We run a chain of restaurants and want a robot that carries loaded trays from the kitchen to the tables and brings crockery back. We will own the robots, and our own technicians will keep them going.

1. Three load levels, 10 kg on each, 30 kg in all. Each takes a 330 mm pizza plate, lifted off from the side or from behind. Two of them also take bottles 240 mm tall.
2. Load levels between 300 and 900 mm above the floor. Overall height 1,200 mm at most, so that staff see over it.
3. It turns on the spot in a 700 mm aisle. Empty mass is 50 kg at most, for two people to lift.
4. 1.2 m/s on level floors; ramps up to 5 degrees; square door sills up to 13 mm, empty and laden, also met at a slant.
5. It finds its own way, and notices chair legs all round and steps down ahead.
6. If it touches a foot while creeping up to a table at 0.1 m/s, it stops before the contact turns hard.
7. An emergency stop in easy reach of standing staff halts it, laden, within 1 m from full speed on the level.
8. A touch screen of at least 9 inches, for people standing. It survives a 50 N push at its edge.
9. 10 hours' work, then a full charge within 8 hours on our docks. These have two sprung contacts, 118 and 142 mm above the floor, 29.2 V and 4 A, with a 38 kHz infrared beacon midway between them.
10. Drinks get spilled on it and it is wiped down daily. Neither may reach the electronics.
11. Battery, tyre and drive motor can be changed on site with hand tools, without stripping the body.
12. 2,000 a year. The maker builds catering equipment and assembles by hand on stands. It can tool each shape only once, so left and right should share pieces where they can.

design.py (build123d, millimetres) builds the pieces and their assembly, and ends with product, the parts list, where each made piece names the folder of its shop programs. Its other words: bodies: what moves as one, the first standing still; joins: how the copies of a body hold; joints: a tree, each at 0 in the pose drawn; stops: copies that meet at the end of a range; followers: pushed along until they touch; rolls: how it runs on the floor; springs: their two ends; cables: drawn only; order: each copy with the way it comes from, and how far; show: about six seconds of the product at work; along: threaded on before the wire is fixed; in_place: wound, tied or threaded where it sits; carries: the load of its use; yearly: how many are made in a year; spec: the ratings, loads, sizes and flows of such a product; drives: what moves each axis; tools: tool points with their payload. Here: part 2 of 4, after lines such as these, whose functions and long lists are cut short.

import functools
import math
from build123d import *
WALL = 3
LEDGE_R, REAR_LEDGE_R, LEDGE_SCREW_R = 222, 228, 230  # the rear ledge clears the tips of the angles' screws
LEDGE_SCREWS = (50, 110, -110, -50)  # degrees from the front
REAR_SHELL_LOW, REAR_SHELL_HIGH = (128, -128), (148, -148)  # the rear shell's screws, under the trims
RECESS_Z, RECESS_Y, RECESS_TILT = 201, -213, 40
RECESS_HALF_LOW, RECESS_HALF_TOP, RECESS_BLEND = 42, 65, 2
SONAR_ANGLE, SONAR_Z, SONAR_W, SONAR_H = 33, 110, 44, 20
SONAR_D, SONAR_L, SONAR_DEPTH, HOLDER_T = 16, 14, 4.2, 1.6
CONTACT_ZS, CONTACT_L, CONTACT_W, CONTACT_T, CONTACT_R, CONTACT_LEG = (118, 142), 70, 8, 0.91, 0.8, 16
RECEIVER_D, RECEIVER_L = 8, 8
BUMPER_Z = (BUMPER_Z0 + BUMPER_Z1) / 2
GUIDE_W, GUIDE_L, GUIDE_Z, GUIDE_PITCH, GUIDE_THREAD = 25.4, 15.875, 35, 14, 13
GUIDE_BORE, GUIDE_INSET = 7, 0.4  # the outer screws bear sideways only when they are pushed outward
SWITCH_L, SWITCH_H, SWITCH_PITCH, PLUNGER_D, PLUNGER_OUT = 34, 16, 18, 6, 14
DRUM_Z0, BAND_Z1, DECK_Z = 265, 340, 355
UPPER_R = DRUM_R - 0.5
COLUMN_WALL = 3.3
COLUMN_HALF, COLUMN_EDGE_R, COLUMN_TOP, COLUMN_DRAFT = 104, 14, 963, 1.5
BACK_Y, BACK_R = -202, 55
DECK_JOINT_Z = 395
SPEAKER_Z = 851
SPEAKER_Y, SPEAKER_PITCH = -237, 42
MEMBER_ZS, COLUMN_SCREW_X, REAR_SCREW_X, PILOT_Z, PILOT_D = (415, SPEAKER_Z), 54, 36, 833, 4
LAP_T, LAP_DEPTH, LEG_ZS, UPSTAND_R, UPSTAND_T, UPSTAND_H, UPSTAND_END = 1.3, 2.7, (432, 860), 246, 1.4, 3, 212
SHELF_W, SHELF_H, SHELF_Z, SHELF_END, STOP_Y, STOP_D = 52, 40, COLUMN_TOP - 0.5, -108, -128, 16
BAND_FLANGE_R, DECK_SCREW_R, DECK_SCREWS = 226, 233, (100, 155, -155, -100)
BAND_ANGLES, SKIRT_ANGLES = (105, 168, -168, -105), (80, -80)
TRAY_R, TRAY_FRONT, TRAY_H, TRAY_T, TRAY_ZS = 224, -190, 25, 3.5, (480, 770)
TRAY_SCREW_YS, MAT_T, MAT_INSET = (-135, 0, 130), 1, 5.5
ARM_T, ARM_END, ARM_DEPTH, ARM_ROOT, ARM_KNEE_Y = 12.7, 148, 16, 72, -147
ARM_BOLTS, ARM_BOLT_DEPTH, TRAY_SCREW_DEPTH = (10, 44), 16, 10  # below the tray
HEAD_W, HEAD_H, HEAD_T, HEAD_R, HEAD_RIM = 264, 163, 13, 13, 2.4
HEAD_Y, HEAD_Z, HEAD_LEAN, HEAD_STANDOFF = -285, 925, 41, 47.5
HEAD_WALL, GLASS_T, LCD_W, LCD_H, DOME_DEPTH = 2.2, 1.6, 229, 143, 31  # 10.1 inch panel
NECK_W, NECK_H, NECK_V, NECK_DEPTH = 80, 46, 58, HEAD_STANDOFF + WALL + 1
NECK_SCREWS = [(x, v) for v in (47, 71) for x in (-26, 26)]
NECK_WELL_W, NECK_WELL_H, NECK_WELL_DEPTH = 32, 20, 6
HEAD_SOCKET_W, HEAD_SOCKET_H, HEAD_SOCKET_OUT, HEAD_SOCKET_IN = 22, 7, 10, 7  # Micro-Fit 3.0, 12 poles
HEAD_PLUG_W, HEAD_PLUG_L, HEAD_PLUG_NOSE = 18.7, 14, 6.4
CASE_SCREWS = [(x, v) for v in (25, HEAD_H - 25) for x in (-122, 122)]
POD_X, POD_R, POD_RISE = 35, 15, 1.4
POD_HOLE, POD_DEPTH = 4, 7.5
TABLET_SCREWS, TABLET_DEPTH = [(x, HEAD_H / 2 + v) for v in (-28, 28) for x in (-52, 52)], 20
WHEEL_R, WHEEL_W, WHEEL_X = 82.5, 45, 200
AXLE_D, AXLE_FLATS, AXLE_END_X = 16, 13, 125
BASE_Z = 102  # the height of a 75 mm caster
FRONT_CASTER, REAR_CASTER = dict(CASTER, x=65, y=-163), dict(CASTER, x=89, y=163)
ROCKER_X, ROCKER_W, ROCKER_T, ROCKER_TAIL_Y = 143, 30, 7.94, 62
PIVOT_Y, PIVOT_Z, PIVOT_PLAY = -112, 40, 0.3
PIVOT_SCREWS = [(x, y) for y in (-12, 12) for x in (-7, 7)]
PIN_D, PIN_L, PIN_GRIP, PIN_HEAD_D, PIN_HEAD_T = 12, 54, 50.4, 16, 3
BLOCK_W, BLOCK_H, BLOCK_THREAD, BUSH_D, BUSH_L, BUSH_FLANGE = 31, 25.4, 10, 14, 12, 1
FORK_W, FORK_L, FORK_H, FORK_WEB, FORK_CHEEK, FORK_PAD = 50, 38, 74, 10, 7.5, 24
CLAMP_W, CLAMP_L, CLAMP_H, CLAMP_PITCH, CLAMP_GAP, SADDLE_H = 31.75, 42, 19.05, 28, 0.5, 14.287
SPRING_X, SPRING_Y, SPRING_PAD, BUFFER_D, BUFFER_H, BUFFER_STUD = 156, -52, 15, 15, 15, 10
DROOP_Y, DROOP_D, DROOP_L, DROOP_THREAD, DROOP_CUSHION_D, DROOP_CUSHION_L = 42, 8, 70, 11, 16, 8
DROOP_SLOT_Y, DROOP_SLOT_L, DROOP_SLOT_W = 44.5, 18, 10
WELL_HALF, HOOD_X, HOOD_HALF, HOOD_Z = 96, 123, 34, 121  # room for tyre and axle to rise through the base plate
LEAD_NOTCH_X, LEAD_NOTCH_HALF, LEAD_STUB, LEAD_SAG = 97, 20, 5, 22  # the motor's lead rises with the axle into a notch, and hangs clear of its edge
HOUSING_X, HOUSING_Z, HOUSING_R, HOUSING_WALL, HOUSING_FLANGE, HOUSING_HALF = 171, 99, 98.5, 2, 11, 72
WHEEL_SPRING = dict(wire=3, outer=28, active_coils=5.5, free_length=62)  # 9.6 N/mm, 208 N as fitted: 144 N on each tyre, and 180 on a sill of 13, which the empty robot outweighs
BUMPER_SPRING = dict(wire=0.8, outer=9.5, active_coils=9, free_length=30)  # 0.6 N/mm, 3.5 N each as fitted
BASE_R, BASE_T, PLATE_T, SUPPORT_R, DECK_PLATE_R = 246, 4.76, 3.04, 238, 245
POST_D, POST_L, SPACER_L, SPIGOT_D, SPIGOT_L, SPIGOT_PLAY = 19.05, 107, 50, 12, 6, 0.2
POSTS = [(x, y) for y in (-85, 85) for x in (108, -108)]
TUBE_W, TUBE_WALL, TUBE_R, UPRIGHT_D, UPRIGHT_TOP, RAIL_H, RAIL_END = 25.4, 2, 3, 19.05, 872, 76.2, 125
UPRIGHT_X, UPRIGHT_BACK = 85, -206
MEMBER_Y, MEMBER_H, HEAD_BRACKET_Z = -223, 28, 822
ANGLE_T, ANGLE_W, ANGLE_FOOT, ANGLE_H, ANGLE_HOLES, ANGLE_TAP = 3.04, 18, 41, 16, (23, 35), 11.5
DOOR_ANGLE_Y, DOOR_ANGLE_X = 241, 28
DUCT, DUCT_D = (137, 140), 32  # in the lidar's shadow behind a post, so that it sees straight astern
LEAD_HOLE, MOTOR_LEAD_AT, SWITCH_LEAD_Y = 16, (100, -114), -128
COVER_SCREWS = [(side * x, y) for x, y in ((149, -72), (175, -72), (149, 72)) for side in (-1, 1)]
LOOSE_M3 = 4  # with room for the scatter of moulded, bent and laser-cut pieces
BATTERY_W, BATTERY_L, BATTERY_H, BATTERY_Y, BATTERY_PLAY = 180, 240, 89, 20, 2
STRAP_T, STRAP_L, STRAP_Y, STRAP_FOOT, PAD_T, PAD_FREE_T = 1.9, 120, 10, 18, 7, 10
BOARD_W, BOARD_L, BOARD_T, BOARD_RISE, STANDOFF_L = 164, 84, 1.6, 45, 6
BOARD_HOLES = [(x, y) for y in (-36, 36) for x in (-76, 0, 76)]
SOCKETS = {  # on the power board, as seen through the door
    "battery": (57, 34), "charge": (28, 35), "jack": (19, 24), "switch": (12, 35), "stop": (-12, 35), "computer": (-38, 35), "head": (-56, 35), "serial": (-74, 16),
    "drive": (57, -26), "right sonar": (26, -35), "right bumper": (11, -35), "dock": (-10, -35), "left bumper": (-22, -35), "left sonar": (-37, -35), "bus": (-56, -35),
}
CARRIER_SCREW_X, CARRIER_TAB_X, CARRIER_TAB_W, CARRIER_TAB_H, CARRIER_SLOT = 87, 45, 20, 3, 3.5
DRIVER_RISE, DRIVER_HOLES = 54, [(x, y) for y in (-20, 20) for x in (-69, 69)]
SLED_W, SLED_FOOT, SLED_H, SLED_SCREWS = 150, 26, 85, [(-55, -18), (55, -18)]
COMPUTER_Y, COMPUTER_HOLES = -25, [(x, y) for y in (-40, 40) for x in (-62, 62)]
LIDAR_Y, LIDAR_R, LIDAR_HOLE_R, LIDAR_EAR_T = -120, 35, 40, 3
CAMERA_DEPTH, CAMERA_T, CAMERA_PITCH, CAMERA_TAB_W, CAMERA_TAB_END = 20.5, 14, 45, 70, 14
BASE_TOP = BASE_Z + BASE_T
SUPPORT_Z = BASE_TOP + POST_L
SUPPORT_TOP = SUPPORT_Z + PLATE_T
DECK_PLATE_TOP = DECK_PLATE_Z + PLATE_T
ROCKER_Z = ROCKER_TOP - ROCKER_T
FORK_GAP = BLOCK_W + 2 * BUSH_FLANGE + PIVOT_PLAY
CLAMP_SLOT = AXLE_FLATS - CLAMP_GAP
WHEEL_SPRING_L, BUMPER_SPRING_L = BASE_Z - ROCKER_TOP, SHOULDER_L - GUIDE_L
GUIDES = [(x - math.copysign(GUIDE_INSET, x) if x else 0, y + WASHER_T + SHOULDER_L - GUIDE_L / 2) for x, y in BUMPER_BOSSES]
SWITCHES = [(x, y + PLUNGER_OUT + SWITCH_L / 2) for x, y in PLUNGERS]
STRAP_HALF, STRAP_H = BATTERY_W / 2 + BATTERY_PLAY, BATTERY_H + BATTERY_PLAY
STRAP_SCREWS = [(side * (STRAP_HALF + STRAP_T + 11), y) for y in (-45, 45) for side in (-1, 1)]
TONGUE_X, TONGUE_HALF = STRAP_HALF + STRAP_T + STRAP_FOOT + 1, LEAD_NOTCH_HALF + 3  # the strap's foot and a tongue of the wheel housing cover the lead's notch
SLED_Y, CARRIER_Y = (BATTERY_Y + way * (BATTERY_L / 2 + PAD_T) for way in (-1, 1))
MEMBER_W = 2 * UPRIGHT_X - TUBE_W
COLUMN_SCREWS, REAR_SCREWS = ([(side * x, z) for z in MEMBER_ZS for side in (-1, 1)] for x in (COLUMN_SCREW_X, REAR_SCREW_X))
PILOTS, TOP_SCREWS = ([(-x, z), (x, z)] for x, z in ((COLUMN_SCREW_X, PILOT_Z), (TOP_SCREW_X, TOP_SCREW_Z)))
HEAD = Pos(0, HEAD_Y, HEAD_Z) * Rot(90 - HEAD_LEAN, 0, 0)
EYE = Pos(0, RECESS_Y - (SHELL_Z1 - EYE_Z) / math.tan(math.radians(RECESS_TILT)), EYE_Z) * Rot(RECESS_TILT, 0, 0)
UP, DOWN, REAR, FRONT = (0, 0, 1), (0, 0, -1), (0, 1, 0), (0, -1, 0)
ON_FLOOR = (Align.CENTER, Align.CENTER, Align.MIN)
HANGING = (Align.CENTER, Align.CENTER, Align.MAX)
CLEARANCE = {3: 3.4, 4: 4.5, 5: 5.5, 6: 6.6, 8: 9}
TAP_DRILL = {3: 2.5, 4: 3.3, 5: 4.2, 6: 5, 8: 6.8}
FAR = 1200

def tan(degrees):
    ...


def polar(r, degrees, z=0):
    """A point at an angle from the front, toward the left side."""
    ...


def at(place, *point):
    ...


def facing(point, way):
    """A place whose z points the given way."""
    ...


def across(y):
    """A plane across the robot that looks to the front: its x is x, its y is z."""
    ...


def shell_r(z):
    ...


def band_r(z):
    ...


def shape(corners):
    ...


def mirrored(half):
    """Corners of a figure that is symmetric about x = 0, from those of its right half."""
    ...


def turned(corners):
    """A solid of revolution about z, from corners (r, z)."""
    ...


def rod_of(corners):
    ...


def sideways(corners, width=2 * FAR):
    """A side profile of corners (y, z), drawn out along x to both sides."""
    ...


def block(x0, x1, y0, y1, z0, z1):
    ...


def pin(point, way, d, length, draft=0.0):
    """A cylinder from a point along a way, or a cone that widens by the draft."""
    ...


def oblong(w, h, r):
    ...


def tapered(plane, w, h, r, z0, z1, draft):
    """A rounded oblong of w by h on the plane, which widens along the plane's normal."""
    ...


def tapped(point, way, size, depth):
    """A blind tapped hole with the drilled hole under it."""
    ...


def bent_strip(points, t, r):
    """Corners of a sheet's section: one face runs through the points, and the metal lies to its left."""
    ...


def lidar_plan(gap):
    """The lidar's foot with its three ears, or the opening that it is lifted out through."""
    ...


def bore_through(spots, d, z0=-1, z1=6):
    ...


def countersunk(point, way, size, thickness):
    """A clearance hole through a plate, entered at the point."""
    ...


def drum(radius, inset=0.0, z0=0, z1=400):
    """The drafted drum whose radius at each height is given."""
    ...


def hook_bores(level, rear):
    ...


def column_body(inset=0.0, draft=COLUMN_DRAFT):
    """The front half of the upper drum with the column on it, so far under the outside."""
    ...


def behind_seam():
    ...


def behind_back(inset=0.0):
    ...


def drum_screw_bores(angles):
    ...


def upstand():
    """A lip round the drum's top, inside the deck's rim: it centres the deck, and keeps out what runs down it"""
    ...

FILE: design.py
@functools.cache
def deck_body(inset=0.0):
    """The deck with its rolled rim, and the ramp that sweeps up to the column."""
    foot_y, r, z = BACK_Y + BACK_R + 10, UPPER_R - inset, DECK_Z - inset
    with BuildPart() as body:
        add(column_body(inset))
        add([behind_back(inset), block(-FAR, FAR, foot_y, FAR, 0, FAR)], mode=Mode.SUBTRACT)
        add(turned([(0, DRUM_Z0), (r, DRUM_Z0), (r, z, COLUMN_EDGE_R - inset), (0, z)]) & block(-FAR, FAR, foot_y, FAR, 0, FAR))
    return body.part


def make_deck_cover():
    rib, rail_top = 1.8, DECK_PLATE_TOP + RAIL_H
    with BuildPart() as deck:
        add(deck_body() & behind_seam())
        add([deck_body(WALL), block(-FAR, FAR, -FAR, FAR, DECK_JOINT_Z, FAR)], mode=Mode.SUBTRACT)
        # A lip reaches up behind the rear cover's lower edge
        y, z = UPRIGHT_BACK + 0.3, DECK_JOINT_Z
        add(sideways([(y, z - 2), (BACK_Y, z - 2), (BACK_Y, z), (y + UPSTAND_T, z), (y + UPSTAND_T - 0.1, z + UPSTAND_H), (y + 0.1, z + UPSTAND_H), (y, z)], 2 * COLUMN_HALF))
        # Cross ribs rest on the two rails, and bosses take the rear band's screws
        for y in range(-120, 121, 60):
            section = [(y - rib / 2 + 0.15, rail_top), (y + rib / 2 - 0.15, rail_top), (y + rib / 2, DECK_Z - 1), (y - rib / 2, DECK_Z - 1)]
            add(sideways(section) & turned([(0, 0), (225, rail_top), (226, DECK_Z), (0, DECK_Z)]))
        for angle in DECK_SCREWS:
            foot = polar(DECK_SCREW_R, angle, BAND_Z1)
            add(pin(foot, UP, 7, DECK_Z - BAND_Z1 - 1.5, 1))
            add(pin(foot, UP, 2.8, DECK_Z - BAND_Z1 - WALL), mode=Mode.SUBTRACT)
    return deck.part


def make_rear_band(drilled=True):
    under = BAND_Z1 - WALL
    with BuildPart() as band:
        add(turned([(band_r(DRUM_Z0), DRUM_Z0), (band_r(BAND_Z1), BAND_Z1), (BAND_FLANGE_R, BAND_Z1), (BAND_FLANGE_R, under),
                    (band_r(under) - WALL, under, 1), (band_r(DRUM_Z0) - WALL, DRUM_Z0)]))
        add(upstand())
        # The band meets the front shell where the drum is widest, in a seam that shows over the trim
        add(sideways([(-300, DRUM_Z0 - 1), (0.1, DRUM_Z0 - 1), (0.85, BAND_Z1 + 5), (-300, BAND_Z1 + 5)]), mode=Mode.SUBTRACT)
        add([pin(polar(DECK_SCREW_R, a, under - 1), UP, 3.9, WALL + 2) for a in DECK_SCREWS], mode=Mode.SUBTRACT)
        if drilled:
            add([*hook_bores("upper", rear=True), *drum_screw_bores(BAND_ANGLES)], mode=Mode.SUBTRACT)
    return band.part


def tray_plan(inset):
    """Round, with a straight front against the column."""
    with BuildSketch() as plan:
        add(Face(Wire.make_circle(TRAY_R - inset)).rotate(Axis.Z, -90))
        with Locations((0, TRAY_FRONT + inset)):
            Rectangle(FAR, FAR, align=(Align.CENTER, Align.MAX), mode=Mode.SUBTRACT)
        fillet(plan.vertices(), 30 - inset)
    return plan.face()


def tray_body(inset, top=TRAY_H):
    narrowing = lambda z: inset + (TRAY_H - z) * tan(1.5)
    with BuildPart() as body:
        loft([Pos(0, 0, z) * tray_plan(narrowing(z)) for z in (inset, top)], ruled=True)
        fillet(body.edges().group_by(Axis.Z)[0], 4.5 - inset)
    return body.part


TRAY_SCREWS = [(x, y) for x in (UPRIGHT_X, -UPRIGHT_X) for y in TRAY_SCREW_YS]


def make_tray():
    with BuildPart() as tray:
        add(tray_body(0))
        add(tray_body(TRAY_T, TRAY_H + 1), mode=Mode.SUBTRACT)
        fillet(tray.edges().group_by(Axis.Z)[-1], 1)
        with Locations(*[(x, y, TRAY_T) for x, y in TRAY_SCREWS]):
            CounterSinkHole(CLEARANCE[4] / 2, 4.5, TRAY_T, 90)
    return tray.part


def make_tray_mat():
    with BuildPart() as mat:
        extrude(tray_plan(MAT_INSET), amount=MAT_T)
    return mat.part


def arm_profile():
    """Corners (y, height under the tray)."""
    return [(UPRIGHT_BACK, 0), (UPRIGHT_BACK, -ARM_ROOT), (BACK_Y, -ARM_ROOT), (ARM_KNEE_Y, -ARM_DEPTH, 60), (ARM_END, -ARM_DEPTH, 2), (ARM_END, 0)]


def make_tray_arm():
    with BuildPart() as arm:
        add(sideways(arm_profile(), ARM_T))
        add([tapped((0, UPRIGHT_BACK, -z), REAR, 6, ARM_BOLT_DEPTH) for z in ARM_BOLTS], mode=Mode.SUBTRACT)
        add([tapped((0, y, 0), DOWN, 4, TRAY_SCREW_DEPTH) for y in TRAY_SCREW_YS], mode=Mode.SUBTRACT)
    return arm.part


# ======== Head, drawn from the lower edge of its glass: y up the screen, z toward the guest
def head_plane(depth, v=HEAD_H / 2):
    return Plane((0, v, -depth))


def head_outline(inset, z0, z1, draft):
    return tapered(head_plane(0), HEAD_W - 2 * inset, HEAD_H - 2 * inset, HEAD_R - inset, z0, z1, draft)


LEDGE_DEPTH = GLASS_T + 0.2
BACK_DEPTH = HEAD_T - HEAD_WALL


def make_head_bezel(drilled=True):
    with BuildPart() as bezel:
        add(head_outline(0, -HEAD_T, 0, -1))
        fillet(bezel.edges().group_by(Axis.Z)[-1], 1.2)
        # A low blister in the lower rim, from which the floor sensor looks down and ahead
        add(pin((POD_X, POD_R - POD_RISE, -HEAD_T), UP, 2 * POD_R, HEAD_T - 2, -10))
        add([head_outline(HEAD_RIM, -LEDGE_DEPTH, 1, 0), head_outline(HEAD_RIM, -HEAD_T - 1, -LEDGE_DEPTH - HEAD_WALL, -1)], mode=Mode.SUBTRACT)
        add(tapered(head_plane(0), LCD_W + 2, LCD_H + 2, 2, -HEAD_T, 0, 0), mode=Mode.SUBTRACT)
        for x, v in CASE_SCREWS:
            add(pin((x, v, -BACK_DEPTH), UP, 6, BACK_DEPTH - LEDGE_DEPTH - 1, 1))
            add(pin((x, v, -BACK_DEPTH), UP, 2.3, BACK_DEPTH - LEDGE_DEPTH - 1.2), mode=Mode.SUBTRACT)
        if drilled:
            add(pin((POD_X, -POD_RISE, -POD_DEPTH), REAR, POD_HOLE, POD_RISE + HEAD_RIM + 1), mode=Mode.SUBTRACT)
    return bezel.part


def head_bulge(inset):
    """The dome over the computer board, and the neck with a well for its socket"""
    rows = [(BACK_DEPTH + 1, 222, 132, 24), (DOME_DEPTH, 176, 100, 20)]
    with BuildPart() as bulge:
        add(Solid.make_loft([head_plane(depth - inset) * oblong(w - 0.9 * inset, h - 0.9 * inset, r - 0.45 * inset) for depth, w, h, r in rows], ruled=True))
        fillet(bulge.edges().group_by(Axis.Z)[0], 8 - inset)
        add(tapered(head_plane(NECK_DEPTH, NECK_V), NECK_W - 2 * inset, NECK_H - 2 * inset, 10 - inset, inset, NECK_DEPTH - DOME_DEPTH + 8, 1))
        add(tapered(head_plane(NECK_DEPTH, NECK_V), NECK_WELL_W + 2 * inset, NECK_WELL_H + 2 * inset, 3 + inset, -1, NECK_WELL_DEPTH + inset, -2), mode=Mode.SUBTRACT)
    return bulge.part


def make_head_back():
    with BuildPart() as back:
        add(head_outline(HEAD_RIM + 0.1, -HEAD_T, -BACK_DEPTH, 0))
        add(head_bulge(0))
        add(head_bulge(HEAD_WALL), mode=Mode.SUBTRACT)
        for x, v in NECK_SCREWS:
            add(pin((x, v, 8 - NECK_DEPTH), DOWN, 9.5, 7, 1))
            add(pin((x, v, -NECK_DEPTH), UP, 5, 8), mode=Mode.SUBTRACT)
        for x, v in TABLET_SCREWS:
            add(pin((x, v, -TABLET_DEPTH), DOWN, 6, DOME_DEPTH - TABLET_DEPTH - 1, 1))
            add(pin((x, v, -TABLET_DEPTH), DOWN, 2.3, DOME_DEPTH - TABLET_DEPTH - HEAD_WALL), mode=Mode.SUBTRACT)
        add([pin((x, v, -HEAD_T), UP, 3.2, HEAD_WALL) for x, v in CASE_SCREWS], mode=Mode.SUBTRACT)
        with BuildSketch(head_plane(NECK_DEPTH - NECK_WELL_DEPTH, NECK_V)):
            Rectangle(HEAD_SOCKET_W + 0.2, HEAD_SOCKET_H + 0.2)  # panel cut-out of a 12-pole Micro-Fit 3.0 housing
        extrude(amount=HEAD_WALL, mode=Mode.SUBTRACT)
        with BuildSketch(head_plane(DOME_DEPTH, HEAD_H - 55)):
            with GridLocations(6, 1, 13, 1):
                SlotOverall(22, 2, rotation=90)
        extrude(amount=HEAD_WALL, mode=Mode.SUBTRACT)
    return back.part


# ======== Frame and running gear
def angle_place(degrees, point, hanging=False):
    """An angle whose upright face looks the given way from the front, with its heel at the point."""
    return Pos(point) * Rot(0, 0, degrees) * Rot(0, 180 * hanging, 0)


def shell_angles(angles, z, hanging):
    """Just inside the lower rear shell."""
    r = shell_r(z if hanging else z + ANGLE_H) - WALL - 0.17
    return [angle_place(a, polar(r, a, z), hanging) for a in angles]


BASE_ANGLES = [angle_place(180, (0, DOOR_ANGLE_Y, BASE_Z), True), *shell_angles(REAR_SHELL_LOW, BASE_TOP, False)]
SUPPORT_ANGLES = [*(angle_place(180, (side * x, y, SUPPORT_Z), True) for x, y in ((DOOR_ANGLE_X, DOOR_ANGLE_Y), (CARRIER_SCREW_X, CARRIER_Y)) for side in (-1, 1)),
                  *shell_angles(REAR_SHELL_HIGH, SUPPORT_Z, True)]
DECK_ANGLES = [angle_place(a, polar(r - 0.17, a, DECK_PLATE_TOP))
               for angles, r in ((BAND_ANGLES, band_r(DECK_PLATE_TOP + ANGLE_H) - WALL), (SKIRT_ANGLES, UPPER_R - COLUMN_WALL)) for a in angles]


def caster_holes(caster):
    return [(x * caster["pitch"] / 2, y * caster["pitch"] / 2) for y in (-1, 1) for x in (-1, 1)]


def caster_screws(caster, side):
    return [(side * caster["x"] + u, caster["y"] + v) for u, v in caster_holes(caster)]


def pivot_screws(side):
    return [(side * ROCKER_X + u, PIVOT_Y + v) for u, v in PIVOT_SCREWS]


def buffers(side):
    return [(side * SPRING_X, SPRING_Y)]


def droop_screws(side):
    return [(side * ROCKER_X, DROOP_Y)]


def clamp_screws(side):
    return [(side * ROCKER_X, y * CLAMP_PITCH / 2) for y in (-1, 1)]


def housing_screws(side):
    return [(side * (HOUSING_X - HOUSING_FLANGE / 2), y * (HOUSING_HALF - 8)) for y in (-1, 1)]


def left_and_right(spots):
    return [*spots(1), *spots(-1)]


FRONT_CASTER_SCREWS, REAR_CASTER_SCREWS = (left_and_right(functools.partial(caster_screws, caster)) for caster in (FRONT_CASTER, REAR_CASTER))
GUIDE_SCREWS = [(x + u * GUIDE_PITCH / 2, y) for x, y in GUIDES for u in (-1, 1)]
SWITCH_SCREWS = [(x + u * SWITCH_PITCH / 2, y) for x, y in SWITCHES for u in (-1, 1)]
LIDAR_HOLES = [tuple(polar(LIDAR_HOLE_R, a))[:2] for a in (0, 120, 240)]
LEAD_HOLES = [(x, SWITCH_LEAD_Y) for x, _ in SWITCHES]
MOTOR_SOCKET_HOLES = [(side * MOTOR_LEAD_AT[0], MOTOR_LEAD_AT[1]) for side in (1, -1)]


def shifted(spots, dy):
    return [(x, y + dy) for x, y in spots]


def angle_holes(places):
    return [tuple(at(place, 0, y, 0))[:2] for place in places for y in ANGLE_HOLES]


BASE_TAPS = {3: [*SWITCH_SCREWS, *angle_holes(BASE_ANGLES), *left_and_right(housing_screws)], 4: [*left_and_right(buffers), *shifted(STRAP_SCREWS, STRAP_Y)],
             6: [*FRONT_CASTER_SCREWS, *REAR_CASTER_SCREWS, *left_and_right(droop_screws)]}
BASE_SINKS = [*left_and_right(pivot_screws), *GUIDE_SCREWS]
SUPPORT_TAPS = {3: [*(tuple(polar(LEDGE_SCREW_R, a))[:2] for a in LEDGE_SCREWS), *COVER_SCREWS, *shifted(LIDAR_HOLES, LIDAR_Y), *angle_holes(SUPPORT_ANGLES)]}
DECK_TAPS = {3: [*shifted(COMPUTER_HOLES, COMPUTER_Y), *angle_holes(DECK_ANGLES)]}


def tap_holes(taps):
    return [hole for size, spots in taps.items() for hole in bore_through(spots, size, -1, 10)]


def sonar_notches(r, width, depth):
    """The sonars pass a plate's rim here as the shell is lowered."""
    return [Rot(0, 0, a) * Pos(0, -r) * Face(oblong(width, 2 * depth, 6)) for a in (SONAR_ANGLE, -SONAR_ANGLE)]


def base_plan():
    x = HOUSING_X + HOUSING_WALL
    rear = [(300, WELL_HALF), (x, WELL_HALF, 3), (x, HOOD_HALF, 3), (HOOD_X, HOOD_HALF, 3), (HOOD_X, LEAD_NOTCH_HALF, 3), (LEAD_NOTCH_X, LEAD_NOTCH_HALF, 3)]
    well = shape([*rear, *((c[0], -c[1], *c[2:]) for c in reversed(rear))])
    with BuildSketch() as plan:
        Circle(BASE_R)
        add([well, well.rotate(Axis.Z, 180), *sonar_notches(BASE_R, 56, 18)], mode=Mode.SUBTRACT)
        with Locations((0, DOOR_ANGLE_Y)):
            Rectangle(FAR, 20, align=(Align.CENTER, Align.MIN), mode=Mode.SUBTRACT)
        with Locations(*[(side * CARRIER_TAB_X, CARRIER_Y + STRAP_T - CARRIER_SLOT / 2) for side in (-1, 1)]):
            Rectangle(CARRIER_TAB_W + 1, CARRIER_SLOT, mode=Mode.SUBTRACT)
        for spots, d in ((POSTS, CLEARANCE[8]), (shifted(SLED_SCREWS, SLED_Y), CLEARANCE[4]), (LEAD_HOLES, LEAD_HOLE), (MOTOR_SOCKET_HOLES, STOP_D + 0.5)):
            with Locations(*spots):
                Circle(d / 2, mode=Mode.SUBTRACT)
    return plan.sketch


def make_base_plate():
    """Countersunk screws centre the pivot forks and bumper guides under it."""
    with BuildPart() as plate:
        extrude(base_plan(), amount=BASE_T)
        add([*tap_holes(BASE_TAPS), *(countersunk((x, y, BASE_T), DOWN, 5, BASE_T) for x, y in BASE_SINKS)], mode=Mode.SUBTRACT)
    return plate.part


def housing_body(inset):
    """An arch over the tyre, with a wall on its inner side, and in that a hood over the axle clamp."""
    x, top, grow = HOUSING_X + inset, HOUSING_Z + HOUSING_R + 5, HOUSING_WALL - inset
    inside_wall = Solid.extrude(across(FAR / 2) * shape([(x, BASE_TOP), (300, BASE_TOP), (300, top), (x + (top - BASE_TOP) * tan(1), top)]), (0, -FAR, 0))
    arch = pin((0, 0, HOUSING_Z), (1, 0, 0), 2 * (HOUSING_R - inset), 300).rotate(Axis((0, 0, HOUSING_Z), (1, 0, 0)), 180) & inside_wall
    return arch + tapered(Plane((HOUSING_X, 0, BASE_TOP)), 2 * (HOUSING_X - HOOD_X + grow), 2 * (HOOD_HALF + grow), 3 + grow, 0, HOOD_Z - BASE_TOP + grow, -1)


def make_wheel_housing():
    """Keeps what the tyre throws up out of the electrics; the shell closes its outer side."""
    with BuildPart() as housing:
        add(housing_body(0) & drum(shell_r, WALL + 1))
        add(block(HOUSING_X - HOUSING_FLANGE, HOUSING_X + 1, -HOUSING_HALF, HOUSING_HALF, BASE_TOP, BASE_TOP + HOUSING_WALL))
        add(block(TONGUE_X, HOOD_X, -TONGUE_HALF, TONGUE_HALF, BASE_TOP, BASE_TOP + HOUSING_WALL))
        add([housing_body(HOUSING_WALL), *bore_through(housing_screws(1), LOOSE_M3, BASE_Z, BASE_TOP + HOUSING_WALL)], mode=Mode.SUBTRACT)
    return housing.part

CAMERA_SEAT = EYE * Pos(0, 0, -CAMERA_DEPTH)
TAB_RUN = (SUPPORT_TOP - CAMERA_SEAT.position.Z) / math.sin(math.radians(RECESS_TILT))
TAB_BEND_Y = at(CAMERA_SEAT, 0, TAB_RUN, 0).Y
TAB_ROOT_Y = -180


def support_plan():
    with BuildSketch() as plan:
        Circle(SUPPORT_R)
        add(shape(mirrored([(RECESS_HALF_TOP + 11, -260), (RECESS_HALF_TOP + 11, TAB_ROOT_Y, 5)])), mode=Mode.SUBTRACT)
        add(sonar_notches(SUPPORT_R, 36, 16), mode=Mode.SUBTRACT)
        with Locations((WHEEL_X - 12, 0), (12 - WHEEL_X, 0)):
            SlotOverall(120, 46, rotation=90, mode=Mode.SUBTRACT)
        for spots, d in ((POSTS, SPIGOT_D), ([DUCT], DUCT_D)):
            with Locations(*spots):
                Circle(d / 2, mode=Mode.SUBTRACT)
    return plan.sketch


def make_support_plate():
    """Lies on the posts' shoulders, centred by their spigots, and carries the lidar and, on a bent tab, the camera."""
    seat = Pos(0, 0, -SUPPORT_Z) * CAMERA_SEAT
    tip = at(seat, 0, -CAMERA_TAB_END, 0)
    with BuildPart() as plate:
        extrude(support_plan(), amount=PLATE_T)
        add(sideways(bent_strip([(TAB_ROOT_Y, PLATE_T), (TAB_BEND_Y, PLATE_T), (tip.Y, tip.Z)], PLATE_T, PLATE_T), CAMERA_TAB_W))
        add([hole.moved(seat) for hole in bore_through([(-CAMERA_PITCH / 2, 0), (CAMERA_PITCH / 2, 0)], CLEARANCE[3], -5, 1)], mode=Mode.SUBTRACT)
        add(tap_holes(SUPPORT_TAPS), mode=Mode.SUBTRACT)
    return plate.part


def deck_plan():
    with BuildSketch() as plan:
        Circle(DECK_PLATE_R)
        for spots, d in ((POSTS, CLEARANCE[8]), ([DUCT], DUCT_D)):
            with Locations(*spots):
                Circle(d / 2, mode=Mode.SUBTRACT)
        # The computer's air comes in by the opening over the lidar, and leaves by the slots behind
        add(Pos(0, LIDAR_Y) * lidar_plan(3), mode=Mode.SUBTRACT)
        with Locations((0, 170)):
            with GridLocations(11, 1, 9, 1):
                SlotOverall(56, 5, rotation=90, mode=Mode.SUBTRACT)
    return plan.sketch


def make_deck_plate():
    with BuildPart() as plate:
        extrude(deck_plan(), amount=PLATE_T)
        add(tap_holes(DECK_TAPS), mode=Mode.SUBTRACT)
    return plate.part


UPRIGHT_BOLTS = [z - down - DECK_PLATE_TOP for z in TRAY_ZS for down in ARM_BOLTS]
KEY_HOLE = 11.5


def make_upright():
    """The arms' bolts go in through the front wall and bear on the rear one."""
    with BuildPart() as upright:
        with BuildSketch():
            RectangleRounded(TUBE_W, UPRIGHT_D, TUBE_R)
            RectangleRounded(TUBE_W - 2 * TUBE_WALL, UPRIGHT_D - 2 * TUBE_WALL, TUBE_R - TUBE_WALL, mode=Mode.SUBTRACT)
        extrude(amount=UPRIGHT_TOP - DECK_PLATE_TOP)
        add([pin((0, 0, z), way, d, UPRIGHT_D) for z in UPRIGHT_BOLTS for way, d in ((FRONT, KEY_HOLE), (REAR, CLEARANCE[6]))], mode=Mode.SUBTRACT)
    return upright.part


def make_foot_rail():
    with BuildPart() as rail:
        with BuildSketch(Plane.XZ):
            RectangleRounded(TUBE_W, RAIL_H, TUBE_R)
            RectangleRounded(TUBE_W - 2 * TUBE_WALL, RAIL_H - 2 * TUBE_WALL, TUBE_R - TUBE_WALL, mode=Mode.SUBTRACT)
        extrude(amount=UPRIGHT_BACK - RAIL_END)
    return rail.part


MEMBER_HOLES, MEMBER_TAPS = ([(x, 0) for x, _ in spots[:2]] for spots in (COLUMN_SCREWS, REAR_SCREWS))


def member_plan():
    with BuildSketch() as plan:
        Rectangle(MEMBER_W, MEMBER_H)
        with Locations(*MEMBER_HOLES):
            Circle(2.5, mode=Mode.SUBTRACT)
    return plan.sketch


def make_cross_member():
    with BuildPart() as member:
        extrude(member_plan(), amount=PLATE_T)
        add(tap_holes({4: MEMBER_TAPS}), mode=Mode.SUBTRACT)
    return member.part


NECK_SEAT = HEAD * Pos(0, 0, -NECK_DEPTH)
NECK_BEND_V = (MEMBER_Y - NECK_SEAT.position.Y) / math.sin(math.radians(HEAD_LEAN))
NECK_BEND_Z = at(NECK_SEAT, 0, NECK_BEND_V, 0).Z
NECK_END_V, NECK_HALF, SPEAKER_HOLE = 81, 40, 40
BRACKET_WINDOW = (NECK_WELL_W, 28, 4)  # the head's plug goes through it, with room for a thumb on its latch
BRACKET_HOLES = [(0, SPEAKER_Z, SPEAKER_HOLE), *((x, z, 5) for x, z in COLUMN_SCREWS[2:]), *((x, z, PILOT_D + 0.3) for x, z in PILOTS)]
HEAD_BRACKET_FRONT = [(MEMBER_W / 2, HEAD_BRACKET_Z), (MEMBER_W / 2, UPRIGHT_TOP), (NECK_HALF, UPRIGHT_TOP + 22, 8)]


def make_head_bracket():
    tip = at(NECK_SEAT, 0, NECK_END_V, 0)
    with BuildPart() as bracket:
        add(sideways(bent_strip([(tip.Y, tip.Z), (MEMBER_Y, NECK_BEND_Z), (MEMBER_Y, HEAD_BRACKET_Z)], PLATE_T, PLATE_T), MEMBER_W + 10))
        with BuildSketch(across(-150)):
            add(shape(mirrored([*HEAD_BRACKET_FRONT, (NECK_HALF, COLUMN_TOP)])))
        extrude(amount=100, mode=Mode.INTERSECT)
        add([pin((x, MEMBER_Y, z), REAR, d, PLATE_T) for x, z, d in [*BRACKET_HOLES, *((x, z, 4) for x, z in REAR_SCREWS[2:])]], mode=Mode.SUBTRACT)
        holes = [*bore_through(NECK_SCREWS, CLEARANCE[4], -5, 1), Solid.extrude(Pos(0, NECK_V, -5) * Face(oblong(*BRACKET_WINDOW)), (0, 0, 6))]
        add([hole.moved(NECK_SEAT) for hole in holes], mode=Mode.SUBTRACT)
    return bracket.part


def make_angle():
    """Takes a screw of the door, the board carrier, the rear band or the front shell's skirt."""
    with BuildPart() as angle:
        add(sideways(bent_strip([(0, ANGLE_H), (0, 0), (ANGLE_FOOT, 0)], ANGLE_T, ANGLE_T), ANGLE_W))
        add([*bore_through([(0, y) for y in ANGLE_HOLES], LOOSE_M3), pin((0, 0, ANGLE_TAP), REAR, 3, ANGLE_T)], mode=Mode.SUBTRACT)
    return angle.part


def make_driver_sled():
    """The battery's front stop, with the motor driver upright on it. It is screwed from under the robot, and comes out through the empty battery bay."""
    with BuildPart() as sled:
        add(sideways(bent_strip([(-SLED_FOOT, 0), (0, 0), (0, SLED_H)], PLATE_T, PLATE_T), SLED_W))
        add([*tap_holes({4: SLED_SCREWS}), *(pin((x, 0, DRIVER_RISE + z), FRONT, 4, PLATE_T) for x, z in DRIVER_HOLES)], mode=Mode.SUBTRACT)
    return sled.part


STANDOFF_D = 4.2
CARRIER_SCREWS = [(side * CARRIER_SCREW_X, POST_L - ANGLE_TAP - BOARD_RISE) for side in (-1, 1)]


def carrier_plan():
    x, y = CARRIER_SCREWS[1]
    tab = [(CARRIER_TAB_X + u * CARRIER_TAB_W / 2, -BOARD_RISE - down * CARRIER_TAB_H) for u, down in ((-1, 0), (-1, 1), (1, 1), (1, 0))]
    with BuildSketch() as plan:
        add(shape(mirrored([*tab, (x + 6, -BOARD_RISE), (x + 6, y + 5.5, 3), (x - 6, y + 5.5, 3), (x - 6, BOARD_L / 2, 3)])))
        with Locations(*CARRIER_SCREWS):
            Circle(LOOSE_M3 / 2, mode=Mode.SUBTRACT)
    return plan.sketch


def make_board_carrier():
    """Holds the power board facing the door, and is the battery's rear stop. Its tabs stand in the base plate; with two screws out it lifts clear."""
    with BuildPart() as carrier:
        extrude(carrier_plan(), amount=STRAP_T, dir=UP)
        add(bore_through(BOARD_HOLES, STANDOFF_D), mode=Mode.SUBTRACT)
    return carrier.part


def make_battery_strap():
    """A sleeve, 2 clear of the pack on each side and on top, through which it slides in from the door."""
    line = mirrored([(-STRAP_HALF - STRAP_T - STRAP_FOOT, 0), (-STRAP_HALF, 0), (-STRAP_HALF, STRAP_H)])
    with BuildPart() as strap:
        with BuildSketch(Plane.XZ):
            add(shape(bent_strip(line, STRAP_T, STRAP_T)))
        extrude(amount=STRAP_L / 2, both=True)
        add(bore_through(STRAP_SCREWS, CLEARANCE[4]), mode=Mode.SUBTRACT)
    return strap.part


PAD_CORNERS = mirrored([(60, -30, 5), (60, 30, 5)])


def make_battery_pad():
    """Soft foam at each end of the pack, squeezed by a third; the two take up 2 more or less in its length."""
    with BuildPart() as pad:
        with BuildSketch():
            add(shape(PAD_CORNERS))
        extrude(amount=PAD_FREE_T)
    return pad.part


EDGE, POST_THREAD, SPACER_BORE, SPIGOT_SEAT = 0.8, 18, 9, 4


def make_post():
    """Carries the support plate, and through the slot spacer the whole upper body; its spigot centres both."""
    r, spigot, top = POST_D / 2, (SPIGOT_D - SPIGOT_PLAY) / 2, POST_L + SPIGOT_L
    with BuildPart() as post:
        add(rod_of([(r - EDGE, 0), (r, EDGE), (r, POST_L), (spigot, POST_L), (spigot, top - EDGE), (spigot - EDGE, top)]))
        add([tapped((0, 0, 0), UP, 8, POST_THREAD), tapped((0, 0, top), DOWN, 8, POST_THREAD)], mode=Mode.SUBTRACT)
    return post.part


def make_slot_spacer():
    """Either end goes over the post's spigot."""
    r, seat = POST_D / 2, SPIGOT_D / 2
    with BuildPart() as spacer:
        add(rod_of([(r - EDGE, 0), (r, EDGE), (r, SPACER_L - EDGE), (r - EDGE, SPACER_L)]))
        Cylinder(SPACER_BORE / 2, SPACER_L, align=ON_FLOOR, mode=Mode.SUBTRACT)
        for z, way in ((0, UP), (SPACER_L, DOWN)):
            add(turned([(0, 0), (seat, 0), (seat, SPIGOT_SEAT), (0, SPIGOT_SEAT + seat / tan(59))]).moved(facing((0, 0, z), way)), mode=Mode.SUBTRACT)
    return spacer.part


def rocker_outline(side):
    inner, outer, nose, pad = ROCKER_X - ROCKER_W / 2, ROCKER_X + ROCKER_W / 2, PIVOT_Y - FORK_L / 2 - 2, SPRING_X + SPRING_PAD
    corners = [(inner, nose, 3), (outer, nose, 3), (outer, SPRING_Y - 2 * SPRING_PAD, 10), (pad, SPRING_Y - SPRING_PAD, 10), (pad, SPRING_Y + SPRING_PAD, 10),
               (outer, SPRING_Y + 2 * SPRING_PAD, 10), (outer, ROCKER_TAIL_Y, 8), (inner, ROCKER_TAIL_Y, 8)]
    with BuildSketch() as plan:
        add(shape([(side * u, v, r) for u, v, r in corners[::side]]))
        with Locations((side * ROCKER_X, DROOP_SLOT_Y)):
            SlotOverall(DROOP_SLOT_L, DROOP_SLOT_W, rotation=90, mode=Mode.SUBTRACT)
    return plan.face()


def rocker_taps(side):
    return {4: buffers(side)}


def make_left_rocker():
    """A trailing arm for the drive wheel. Its spring stands outboard, which takes part of the wheel's overhang off the pivot; the droop screw passes the slot in its tail."""
    with BuildPart() as rocker:
        extrude(rocker_outline(1), amount=ROCKER_T, dir=UP)
        add([*tap_holes(rocker_taps(1)), *(countersunk((x, y, ROCKER_T), DOWN, 5, ROCKER_T) for x, y in pivot_screws(1)),
             *(countersunk((x, y, 0), UP, 6, ROCKER_T) for x, y in clamp_screws(1))], mode=Mode.SUBTRACT)
    return rocker.part


def make_right_rocker():
    with BuildPart() as rocker:
        add(make_left_rocker())
        mirror(about=Plane.YZ, mode=Mode.REPLACE)
    return rocker.part


SLOT_W, CLAMP_THREAD, LEAD_IN = AXLE_D + 0.1, 14, 0.4
BLOCK_DROP, FORK_DROP = ROCKER_Z - PIVOT_Z, BASE_Z - PIVOT_Z


def cross_bore(d, length, drop):
    """Along x, with a lead-in at both ends."""
    r, half = d / 2, length / 2
    return rod_of([(r + LEAD_IN, -half), (r, LEAD_IN - half), (r, half - LEAD_IN), (r + LEAD_IN, half)]).moved(facing((0, 0, -drop), (1, 0, 0)))


def make_pivot_block():
    """Hangs under the rocker, and is milled to its width within 0.05; the two flanged bushes are pressed into its seat of 14 H7."""
    with BuildPart() as pivot:
        Box(BLOCK_W, FORK_L, BLOCK_H, align=HANGING)
        add([cross_bore(BUSH_D, BLOCK_W, BLOCK_DROP), *(tapped((x, y, 0), DOWN, 5, BLOCK_THREAD) for x, y in PIVOT_SCREWS)], mode=Mode.SUBTRACT)
    return pivot.part


def fork_section(gap):
    """A channel with a raised pad inside each cheek, so far apart, and a lead-in at its mouth."""
    inside, pad = FORK_W / 2 - FORK_CHEEK, gap / 2
    rise = inside - pad
    return mirrored([(FORK_W / 2, 0), (FORK_W / 2, -FORK_H), (inside, -FORK_H), (pad, rise - FORK_H), (pad, FORK_PAD - rise - FORK_H), (inside, FORK_PAD - FORK_H),
                     (inside, -FORK_WEB - 3), (inside - 3, -FORK_WEB)])


PIN_SCREW_X, PIN_SCREW_L = (FORK_W + FORK_GAP) / 4, 12


def make_pivot_fork():
    """Its pads are milled, so that the bushes' flanges have 0.3 of play between them. The pin slides into its seats of 12 H7, and a set screw keeps it from turning."""
    with BuildPart() as fork:
        with BuildSketch(Plane.XZ):
            add(shape(fork_section(FORK_GAP)))
        extrude(amount=FORK_L / 2, both=True)
        add([cross_bore(PIN_D, FORK_W, FORK_DROP), *bore_through(PIVOT_SCREWS, 5, -FORK_WEB, 0)], mode=Mode.SUBTRACT)
        add(pin((-PIN_SCREW_X, 0, -FORK_DROP), REAR, 4, FORK_L / 2), mode=Mode.SUBTRACT)
    return fork.part


def make_axle_saddle():
    """Lifts the axle above the rocker, which lies low to leave its spring room."""
    with BuildPart() as saddle:
        Box(CLAMP_W, CLAMP_L, SADDLE_H, align=HANGING)
        with Locations((0, -CLAMP_PITCH / 2), (0, CLAMP_PITCH / 2)):
            Hole(CLEARANCE[6] / 2)
    return saddle.part


def make_axle_clamp():
    """Its slot takes the motor's 16 mm axle, and draws the flats tight against the saddle."""
    with BuildPart() as clamp:
        Box(CLAMP_W, CLAMP_L, CLAMP_H, align=HANGING)
        Box(CLAMP_W, SLOT_W, CLAMP_SLOT, align=HANGING, mode=Mode.SUBTRACT)
        with Locations((0, -CLAMP_PITCH / 2), (0, CLAMP_PITCH / 2)):
            Hole(TAP_DRILL[6] / 2)
            Cylinder(3, CLAMP_THREAD, align=HANGING, mode=Mode.SUBTRACT)
    return clamp.part


GUIDE_H, GUIDE_DROP = BASE_Z - GUIDE_Z, BASE_Z - BUMPER_Z


def make_bumper_guide():
    """Its bore is 1 over the shoulder screw, so that a hit on one end swings the bumper about the far guide and can't jam it."""
    with BuildPart() as guide:
        Box(GUIDE_W, GUIDE_L, GUIDE_H, align=HANGING)
        add(cross_bore(GUIDE_BORE, GUIDE_L, GUIDE_DROP).rotate(Axis.Z, 90), mode=Mode.SUBTRACT)
        add([tapped((side * GUIDE_PITCH / 2, 0, 0), DOWN, 5, GUIDE_THREAD) for side in (-1, 1)], mode=Mode.SUBTRACT)
    return guide.part


def sleeve(outer, inner, length):
    with BuildPart() as tube:
        Cylinder(outer / 2, length, align=ON_FLOOR)
        Cylinder(inner / 2, length, align=ON_FLOOR, mode=Mode.SUBTRACT)
    return tube.part


def make_wheel_spring():
    return sleeve(WHEEL_SPRING["outer"], WHEEL_SPRING["outer"] - 2 * WHEEL_SPRING["wire"], WHEEL_SPRING_L)


def make_bumper_spring():
    return sleeve(BUMPER_SPRING["outer"], BUMPER_SPRING["outer"] - 2 * BUMPER_SPRING["wire"], BUMPER_SPRING_L)


def make_charging_strip():
    """Its legs pass through the door and take the leads."""
    half = CONTACT_L / 2 - CONTACT_T
    with BuildPart() as strip:
        add(sideways(bent_strip([(-half, -CONTACT_LEG), (-half, 0), (half, 0), (half, -CONTACT_LEG)], CONTACT_T, CONTACT_R), CONTACT_W))
    return strip.part


def make_power_board():
    with BuildPart() as board:
        with BuildSketch():
            Rectangle(BOARD_W, BOARD_L)
            with Locations(*BOARD_HOLES):
                Circle(1.6, mode=Mode.SUBTRACT)
        extrude(amount=BOARD_T)
    return board.part


# ======== Bought units
HUB_R, HUB_HALF, HUB_BEARING_ZS = 68, 22, (-21, 9)


def make_motor_stator():
    """Hollow axle with two flats, 27-tooth stator and encoder of the hub motor; z runs outward from the tyre's middle"""
    end, shoulder = AXLE_END_X - WHEEL_X, ROCKER_X + CLAMP_W / 2 - WHEEL_X
    with BuildPart() as stator:
        add(rod_of([(AXLE_D / 2 - 0.5, end), (AXLE_D / 2, end + 0.5), (AXLE_D / 2, shoulder), (8.5, shoulder), (8.5, -11), (11, -11), (11, -8), (22, -8), (22, -2),
                    (40, -2), (40, -11), (44, -11), (44, 11), (40, 11), (40, 2), (11, 2), (11, 9), (8.5, 9), (8.5, 19)]))
        with BuildSketch():
            with PolarLocations(51, 27):
                Rectangle(16, 7.5)
        extrude(amount=11, both=True)
        add([block(side * AXLE_FLATS / 2 + min(0, side * 5), side * AXLE_FLATS / 2 + max(0, side * 5), -10, 10, end, shoulder) for side in (-1, 1)], mode=Mode.SUBTRACT)
        add(pin((0, 0, end), UP, 8, 6), mode=Mode.SUBTRACT)
    return stator.part


def make_motor_rotor():
    """The hub with its magnet ring and side covers"""
    with BuildPart() as rotor:
        add(turned([(9, -HUB_HALF), (22, -HUB_HALF), (30, -19), (60, -19), (62, -HUB_HALF), (HUB_R, -HUB_HALF), (HUB_R, HUB_HALF), (62, HUB_HALF), (60, 19), (30, 19), (22, HUB_HALF),
                    (0, HUB_HALF), (0, 20), (15, 20), (15, 19), (17.5, 19), (17.5, 9), (22, 9), (26, 16), (63, 16), (63, 11), (60, 11), (60, -11), (63, -11), (63, -16), (26, -16),
                    (22, -11), (17.5, -11), (17.5, -21), (15, -21), (15, -21.3), (9, -21.3)]))
    return rotor.part


def make_tyre():
    half = WHEEL_W / 2
    with BuildPart() as tyre:
        add(turned([(HUB_R, -half), (WHEEL_R, -half, 7), (WHEEL_R, half, 7), (HUB_R, half)]))
        with Locations((0, 0, -7), (0, 0, 7)):
            add(turned([(WHEEL_R - 1.5, -1), (WHEEL_R + 1, -1), (WHEEL_R + 1, 1), (WHEEL_R - 1.5, 1)]), mode=Mode.SUBTRACT)
    return tyre.part


def make_caster_plate(caster):
    with BuildPart() as plate:
        with BuildSketch():
            RectangleRounded(caster["pitch"] + 2.4 * caster["screw"], caster["pitch"] + 2.4 * caster["screw"], 5)
            with Locations(*caster_holes(caster)):
                Circle(CLEARANCE[caster["screw"]] / 2, mode=Mode.SUBTRACT)
        extrude(amount=-caster["plate"])
        add(rod_of([(9, -12.6), (9, -11.1), (5, -11.1), (5, -6), (17, -6), (19, -caster["plate"])]))
    return plate.part


def make_caster_fork(caster):
    axle, trail, width = caster["r"] - caster["top"], caster["trail"], caster["width"]
    with BuildPart() as fork:
        add(turned([(5.05, -11), (21, -11), (21, -6.1), (5.05, -6.1)]))
        cheek = [(-14, -9), (14, -9), (trail + 10, axle - 7, 6), (trail - 8, axle - 7, 6)]
        add(sideways(cheek, width + 5) - sideways(cheek, width + 1))
        add(pin((-width / 2 - 3.5, trail, axle), (1, 0, 0), 6, width + 7))
    return fork.part


def make_caster_wheel(caster):
    r, half = caster["r"], caster["width"] / 2
    side = [(3.03, half + 0.3), (7, half + 0.3), (8, half - 3), (r - 8, half - 3), (r - 7, half), (r, half, 4)]
    with BuildPart() as wheel:
        add(turned([*side, *((c[0], -c[1], *c[2:]) for c in reversed(side))]))
    return wheel.part


def make_pivot_bush():
    r, bore = BUSH_D / 2, PIN_D / 2 + 0.025
    with BuildPart() as bush:
        add(turned([(bore, BUSH_FLANGE - BUSH_L), (r, BUSH_FLANGE - BUSH_L), (r, 0), (10, 0), (10, BUSH_FLANGE), (bore, BUSH_FLANGE)]))
    return bush.part


def make_rubber_buffer():
    with BuildPart() as buffer:
        add(rod_of([(2, -BUFFER_STUD), (2, 0), (BUFFER_D / 2, 0), (BUFFER_D / 2, BUFFER_H)]))
    return buffer.part


BATTERY_SOCKET = (-SOCKETS["battery"][0], 100, BATTERY_H + 5)


def make_battery():
    """Its lead leaves by an XT60 socket."""
    with BuildPart() as battery:
        Box(BATTERY_W, BATTERY_L, BATTERY_H, align=ON_FLOOR)
        fillet(battery.edges(), 4)
        with Locations(BATTERY_SOCKET):
            Box(22, 14, 10)
    return battery.part


DRIVER_H, DRIVER_PORT_Y = 31, -36
DRIVER_PORTS = {"left motor": 48, "bus": 12, "power": -20, "right motor": -48}


def make_motor_driver():
    with BuildPart() as driver:
        with BuildSketch():
            RectangleRounded(150, 96, 4)
            with Locations(*DRIVER_HOLES):
                Circle(CLEARANCE[4] / 2, mode=Mode.SUBTRACT)
        extrude(amount=2)
        Box(126, 96, DRIVER_H - 7, align=ON_FLOOR)
        with Locations((0, 12, 0)):
            with GridLocations(8, 1, 15, 1):
                Box(2, 66, DRIVER_H, align=ON_FLOOR)
        with Locations(*[(x, DRIVER_PORT_Y) for x in DRIVER_PORTS.values()]):
            Box(22, 12, DRIVER_H, align=ON_FLOOR)
    return driver.part


COMPUTER_HALF, COMPUTER_PORT_Z = 55, 42
COMPUTER_PORTS = {"power": -40, "serial": -24, "lidar": -8, "camera": 8, "network": 36}


def make_computer():
    with BuildPart() as computer:
        with BuildSketch():
            RectangleRounded(136, 2 * COMPUTER_HALF - 10, 4)
            with Locations(*COMPUTER_HOLES):
                Circle(CLEARANCE[3] / 2, mode=Mode.SUBTRACT)
        extrude(amount=2)
        with BuildSketch():
            RectangleRounded(2 * COMPUTER_HALF, 2 * COMPUTER_HALF, 6)
        extrude(amount=52)
        with BuildSketch(Plane.XY.offset(52)):
            Circle(30)
            Circle(10, mode=Mode.SUBTRACT)
            with PolarLocations(20, 7):
                Rectangle(24, 3, rotation=25, mode=Mode.SUBTRACT)
        extrude(amount=-8, mode=Mode.SUBTRACT)
        with Locations(*[(x, COMPUTER_HALF, COMPUTER_PORT_Z) for x in COMPUTER_PORTS.values()]):
            Box(12, 6, 8)
    return computer.part


LIDAR_BASE_H, LIDAR_H = 19, 41


def make_lidar_base():
    with BuildPart() as base:
        add(rod_of([(LIDAR_R, 0), (LIDAR_R, LIDAR_BASE_H), (6, LIDAR_BASE_H), (6, LIDAR_BASE_H + 8), (8, LIDAR_BASE_H + 8), (8, LIDAR_BASE_H + 10)]))
        extrude(lidar_plan(0), amount=LIDAR_EAR_T)
        add(bore_through(LIDAR_HOLES, CLEARANCE[3]), mode=Mode.SUBTRACT)
    return base.part


def make_lidar_rotor():
    z = LIDAR_BASE_H + 0.1
    with BuildPart() as rotor:
        add(turned([(6.05, z), (LIDAR_R - 5, z), (LIDAR_R - 5, z + 0.7), (LIDAR_R - 1, z + 0.7), (LIDAR_R - 2, LIDAR_H, 4), (0, LIDAR_H), (0, z + 10), (8.1, z + 10), (8.1, z + 7.8), (6.05, z + 7.8)]))
        add([pin((x, -LIDAR_R, 31), REAR, 9, 8) for x in (-10, 10)], mode=Mode.SUBTRACT)
    return rotor.part


CAMERA_W = 66


def make_depth_camera():
    with BuildPart() as camera:
        with BuildSketch():
            RectangleRounded(CAMERA_W, 20, 6)
        extrude(amount=CAMERA_T)
        add(bore_through([(-20, 0), (0, 0), (20, 0)], 8, CAMERA_T - 1, CAMERA_T), mode=Mode.SUBTRACT)
        add(bore_through([(-CAMERA_PITCH / 2, 0), (CAMERA_PITCH / 2, 0)], 3, 0, 7), mode=Mode.SUBTRACT)
    return camera.part


def make_sonar():
    with BuildPart() as sonar:
        add(rod_of([(4, -SONAR_L), (4, 3 - SONAR_L), (SONAR_D / 2, 3 - SONAR_L), (SONAR_D / 2, -0.4), (SONAR_D / 2 - 0.4, 0)]))
    return sonar.part


def make_floor_sensor():
    """z runs out through the bezel's rim, from its inside."""
    with BuildPart() as sensor:
        Box(14, 5, 5, align=HANGING)
        Cylinder(POD_HOLE / 2 - 0.1, HEAD_RIM + 0.5, align=ON_FLOOR)
    return sensor.part


def make_dock_receiver():
    """z runs out through the door, from its inside."""
    with BuildPart() as receiver:
        add(rod_of([(7, -RECEIVER_L), (7, 0), (RECEIVER_D / 2, 0), (RECEIVER_D / 2, WALL, 1), (1, WALL)]))
    return receiver.part


SWITCH_TOP = BUMPER_Z + SWITCH_H / 2
HEX_SPACER_L, HEX_STUD, HEX_THREAD = BASE_Z - SWITCH_TOP, 6, 12


def make_bumper_switch():
    with BuildPart() as switch:
        Box(SWITCH_PITCH + 8, SWITCH_L, SWITCH_H)
        add(bore_through([(-SWITCH_PITCH / 2, 0), (SWITCH_PITCH / 2, 0)], 3.2, -SWITCH_H, SWITCH_H), mode=Mode.SUBTRACT)
        add(pin((0, -SWITCH_L / 2, 0), REAR, PLUNGER_D + 0.1, 2 * PLUNGER_OUT), mode=Mode.SUBTRACT)
    return switch.part


def make_switch_plunger():
    with BuildPart() as plunger:
        Cylinder(PLUNGER_D / 2, 2 * PLUNGER_OUT, align=ON_FLOOR)
    return plunger.part


def make_switch_spacer():
    with BuildPart() as spacer:
        with BuildSketch():
            RegularPolygon(2.75, 6, major_radius=False)
        extrude(amount=-HEX_SPACER_L)
        Cylinder(1.5, HEX_STUD, align=ON_FLOOR)
        add(pin((0, 0, -HEX_SPACER_L), UP, 3, HEX_THREAD), mode=Mode.SUBTRACT)
    return spacer.part


def make_display():
    with BuildPart() as display:
        add(head_outline(HEAD_RIM + 0.2, -GLASS_T, 0, 0))
        add(tapered(head_plane(0), LCD_W, LCD_H, 1, -GLASS_T - 4.2, -GLASS_T, 0))
    return display.part


def make_tablet_board():
    with BuildPart() as board:
        with BuildSketch(head_plane(TABLET_DEPTH)):
            RectangleRounded(112, 64, 3)
        extrude(amount=BOARD_T)
        add(bore_through(TABLET_SCREWS, 3.2, -TABLET_DEPTH, 0), mode=Mode.SUBTRACT)
        with BuildSketch(head_plane(TABLET_DEPTH - BOARD_T)):
            Rectangle(36, 30)
            with GridLocations(66, 22, 2, 2):
                Rectangle(14, 12)
        extrude(amount=4)
        with BuildSketch(head_plane(TABLET_DEPTH, NECK_V)):
            Rectangle(26, 12)
        extrude(amount=-5)
    return board.part


def make_speaker():
    with BuildPart() as speaker:
        with BuildSketch():
            RectangleRounded(SPEAKER_PITCH + 8, SPEAKER_PITCH + 8, 4)
            with GridLocations(SPEAKER_PITCH, SPEAKER_PITCH, 2, 2):
                Circle(1.6, mode=Mode.SUBTRACT)
        extrude(amount=2)
        add(rod_of([(23, 2), (16, 10), (16, 18)]))
        add(rod_of([(21, 0), (6, 6)]), mode=Mode.SUBTRACT)
    return speaker.part


STOP_L, PANEL_THREAD, SOCKET_L, SOCKET_FLOOR = 24, 11, 14, 3


def make_stop_button():
    """For a panel hole of 16."""
    with BuildPart() as button:
        add(rod_of([(6, -STOP_L), (6, -PANEL_THREAD), (STOP_D / 2, -PANEL_THREAD), (STOP_D / 2, 0), (10, 0), (10, 4), (6, 4), (6, 10), (15, 10), (15, 20, 6)]))
    return button.part


HEAD_PLUG_BACK = HEAD_SOCKET_OUT - HEAD_PLUG_NOSE + HEAD_PLUG_L


def make_head_socket():
    """Its ears snap behind the panel; a ramp on its side takes the plug's latch."""
    w, h, mouth = HEAD_SOCKET_W / 2, HEAD_SOCKET_H / 2, HEAD_SOCKET_OUT
    with BuildPart() as socket:
        with BuildSketch(Plane.XZ):
            add(shape(mirrored([(w, -HEAD_SOCKET_IN), (w + 0.6, -HEAD_WALL), (w, -HEAD_WALL), (w, 0), (w + 3, 0), (w + 3, 1.2), (w, 1.2), (w, mouth)])))
        extrude(amount=h, both=True)
        add(sideways([(-h, mouth - 3), (-h, mouth), (-h - 0.7, mouth - 3)], 3))
        add(block(-HEAD_PLUG_W / 2 - 0.05, HEAD_PLUG_W / 2 + 0.05, 0.7 - h, h - 0.7, mouth - HEAD_PLUG_NOSE, mouth), mode=Mode.SUBTRACT)
    return socket.part


def make_head_plug():
    """The column's harness ends in this keyed plug, which goes on from behind the head bracket and leaves its leads 22 to bend in before the rear cover."""
    w, h, mouth = HEAD_PLUG_W / 2, HEAD_SOCKET_H / 2, HEAD_SOCKET_OUT
    with BuildPart() as plug:
        add([block(-w, w, 0.75 - h, h - 0.75, mouth - HEAD_PLUG_NOSE, mouth), block(-w, w, -h, h, mouth, HEAD_PLUG_BACK)])
        latch = [(0, 3), (0, 5), (0.8, 5), (2, 9), (3, 9), (1.8, 4), (1.8, -5), (0.9, -5), (0.1, -3.05), (0.8, -3.05), (0.8, 3)]
        add(sideways([(-h - out, mouth + z) for out, z in latch], 4))
    return plug.part


MOTOR_RING_D, MOTOR_RING_ZS, MOTOR_PLUG_Z, MOTOR_PLUG_TAIL = 15, (2, 9), 27, 40


def make_motor_socket():
    """For a panel hole of 16; it faces the floor, so that a motor is unplugged from under the robot."""
    r, (z0, z1) = MOTOR_RING_D / 2, MOTOR_RING_ZS
    with BuildPart() as socket:
        add(rod_of([(6, -SOCKET_L), (6, -PANEL_THREAD), (STOP_D / 2, -PANEL_THREAD), (STOP_D / 2, 0), (10, 0), (10, z0), (r, z0), (r, z1)]))
        add(pin((0, 0, SOCKET_FLOOR), UP, 12, 6) - block(-0.8, 0.8, -6, -5, 0, z1), mode=Mode.SUBTRACT)
    return socket.part

def make_motor_plug():
    r, (z0, z1) = MOTOR_RING_D / 2, MOTOR_RING_ZS
    with BuildPart() as plug:
        add(rod_of([(5.9, SOCKET_FLOOR), (5.9, z1), (r, z1), (r, z0), (9.5, z0), (9.5, 15), (8, 15), (8, MOTOR_PLUG_Z + 8, 3)]))
        add(rod_of([(6.5, 0), (6.5, 25), (4.5, MOTOR_PLUG_TAIL)]).moved(facing((0, 0, MOTOR_PLUG_Z), REAR)))
        add(block(-0.9, 0.9, -6, -4.9, 0, z1), mode=Mode.SUBTRACT)
    return plug.part


def make_panel_nut():
    with BuildPart() as nut:
        with BuildSketch():
            RegularPolygon(9.5, 6, major_radius=False)
            Circle(STOP_D / 2, mode=Mode.SUBTRACT)
        extrude(amount=-3)
    return nut.part


def make_main_switch():
    with BuildPart() as rocker:
        Box(21, 15, 2, align=ON_FLOOR)
        Box(19, 12.7, 11, align=HANGING)
        Box(7.8, 4.8, 17.1, align=HANGING)
        with BuildSketch(Plane.XZ):
            add(shape([(-8.3, 2), (8.3, 2), (8.3, 5.1), (-8.3, 3.1)]))
        extrude(amount=5, both=True)
    return rocker.part


def make_jack():
    with BuildPart() as jack:
        add(rod_of([(3.25, -13), (3.25, -8), (4, -8), (4, 0), (5, 0), (5, 2)]))
        add(turned([(1.05, 2), (1.05, -7), (2.8, -7), (2.8, 2)]), mode=Mode.SUBTRACT)
    return jack.part


def make_jack_nut():
    with BuildPart() as nut:
        with BuildSketch():
            RegularPolygon(6.5, 6, major_radius=False)
            Circle(4, mode=Mode.SUBTRACT)
        extrude(amount=4)
    return nut.part


MOTOR_LEAD_D = 6
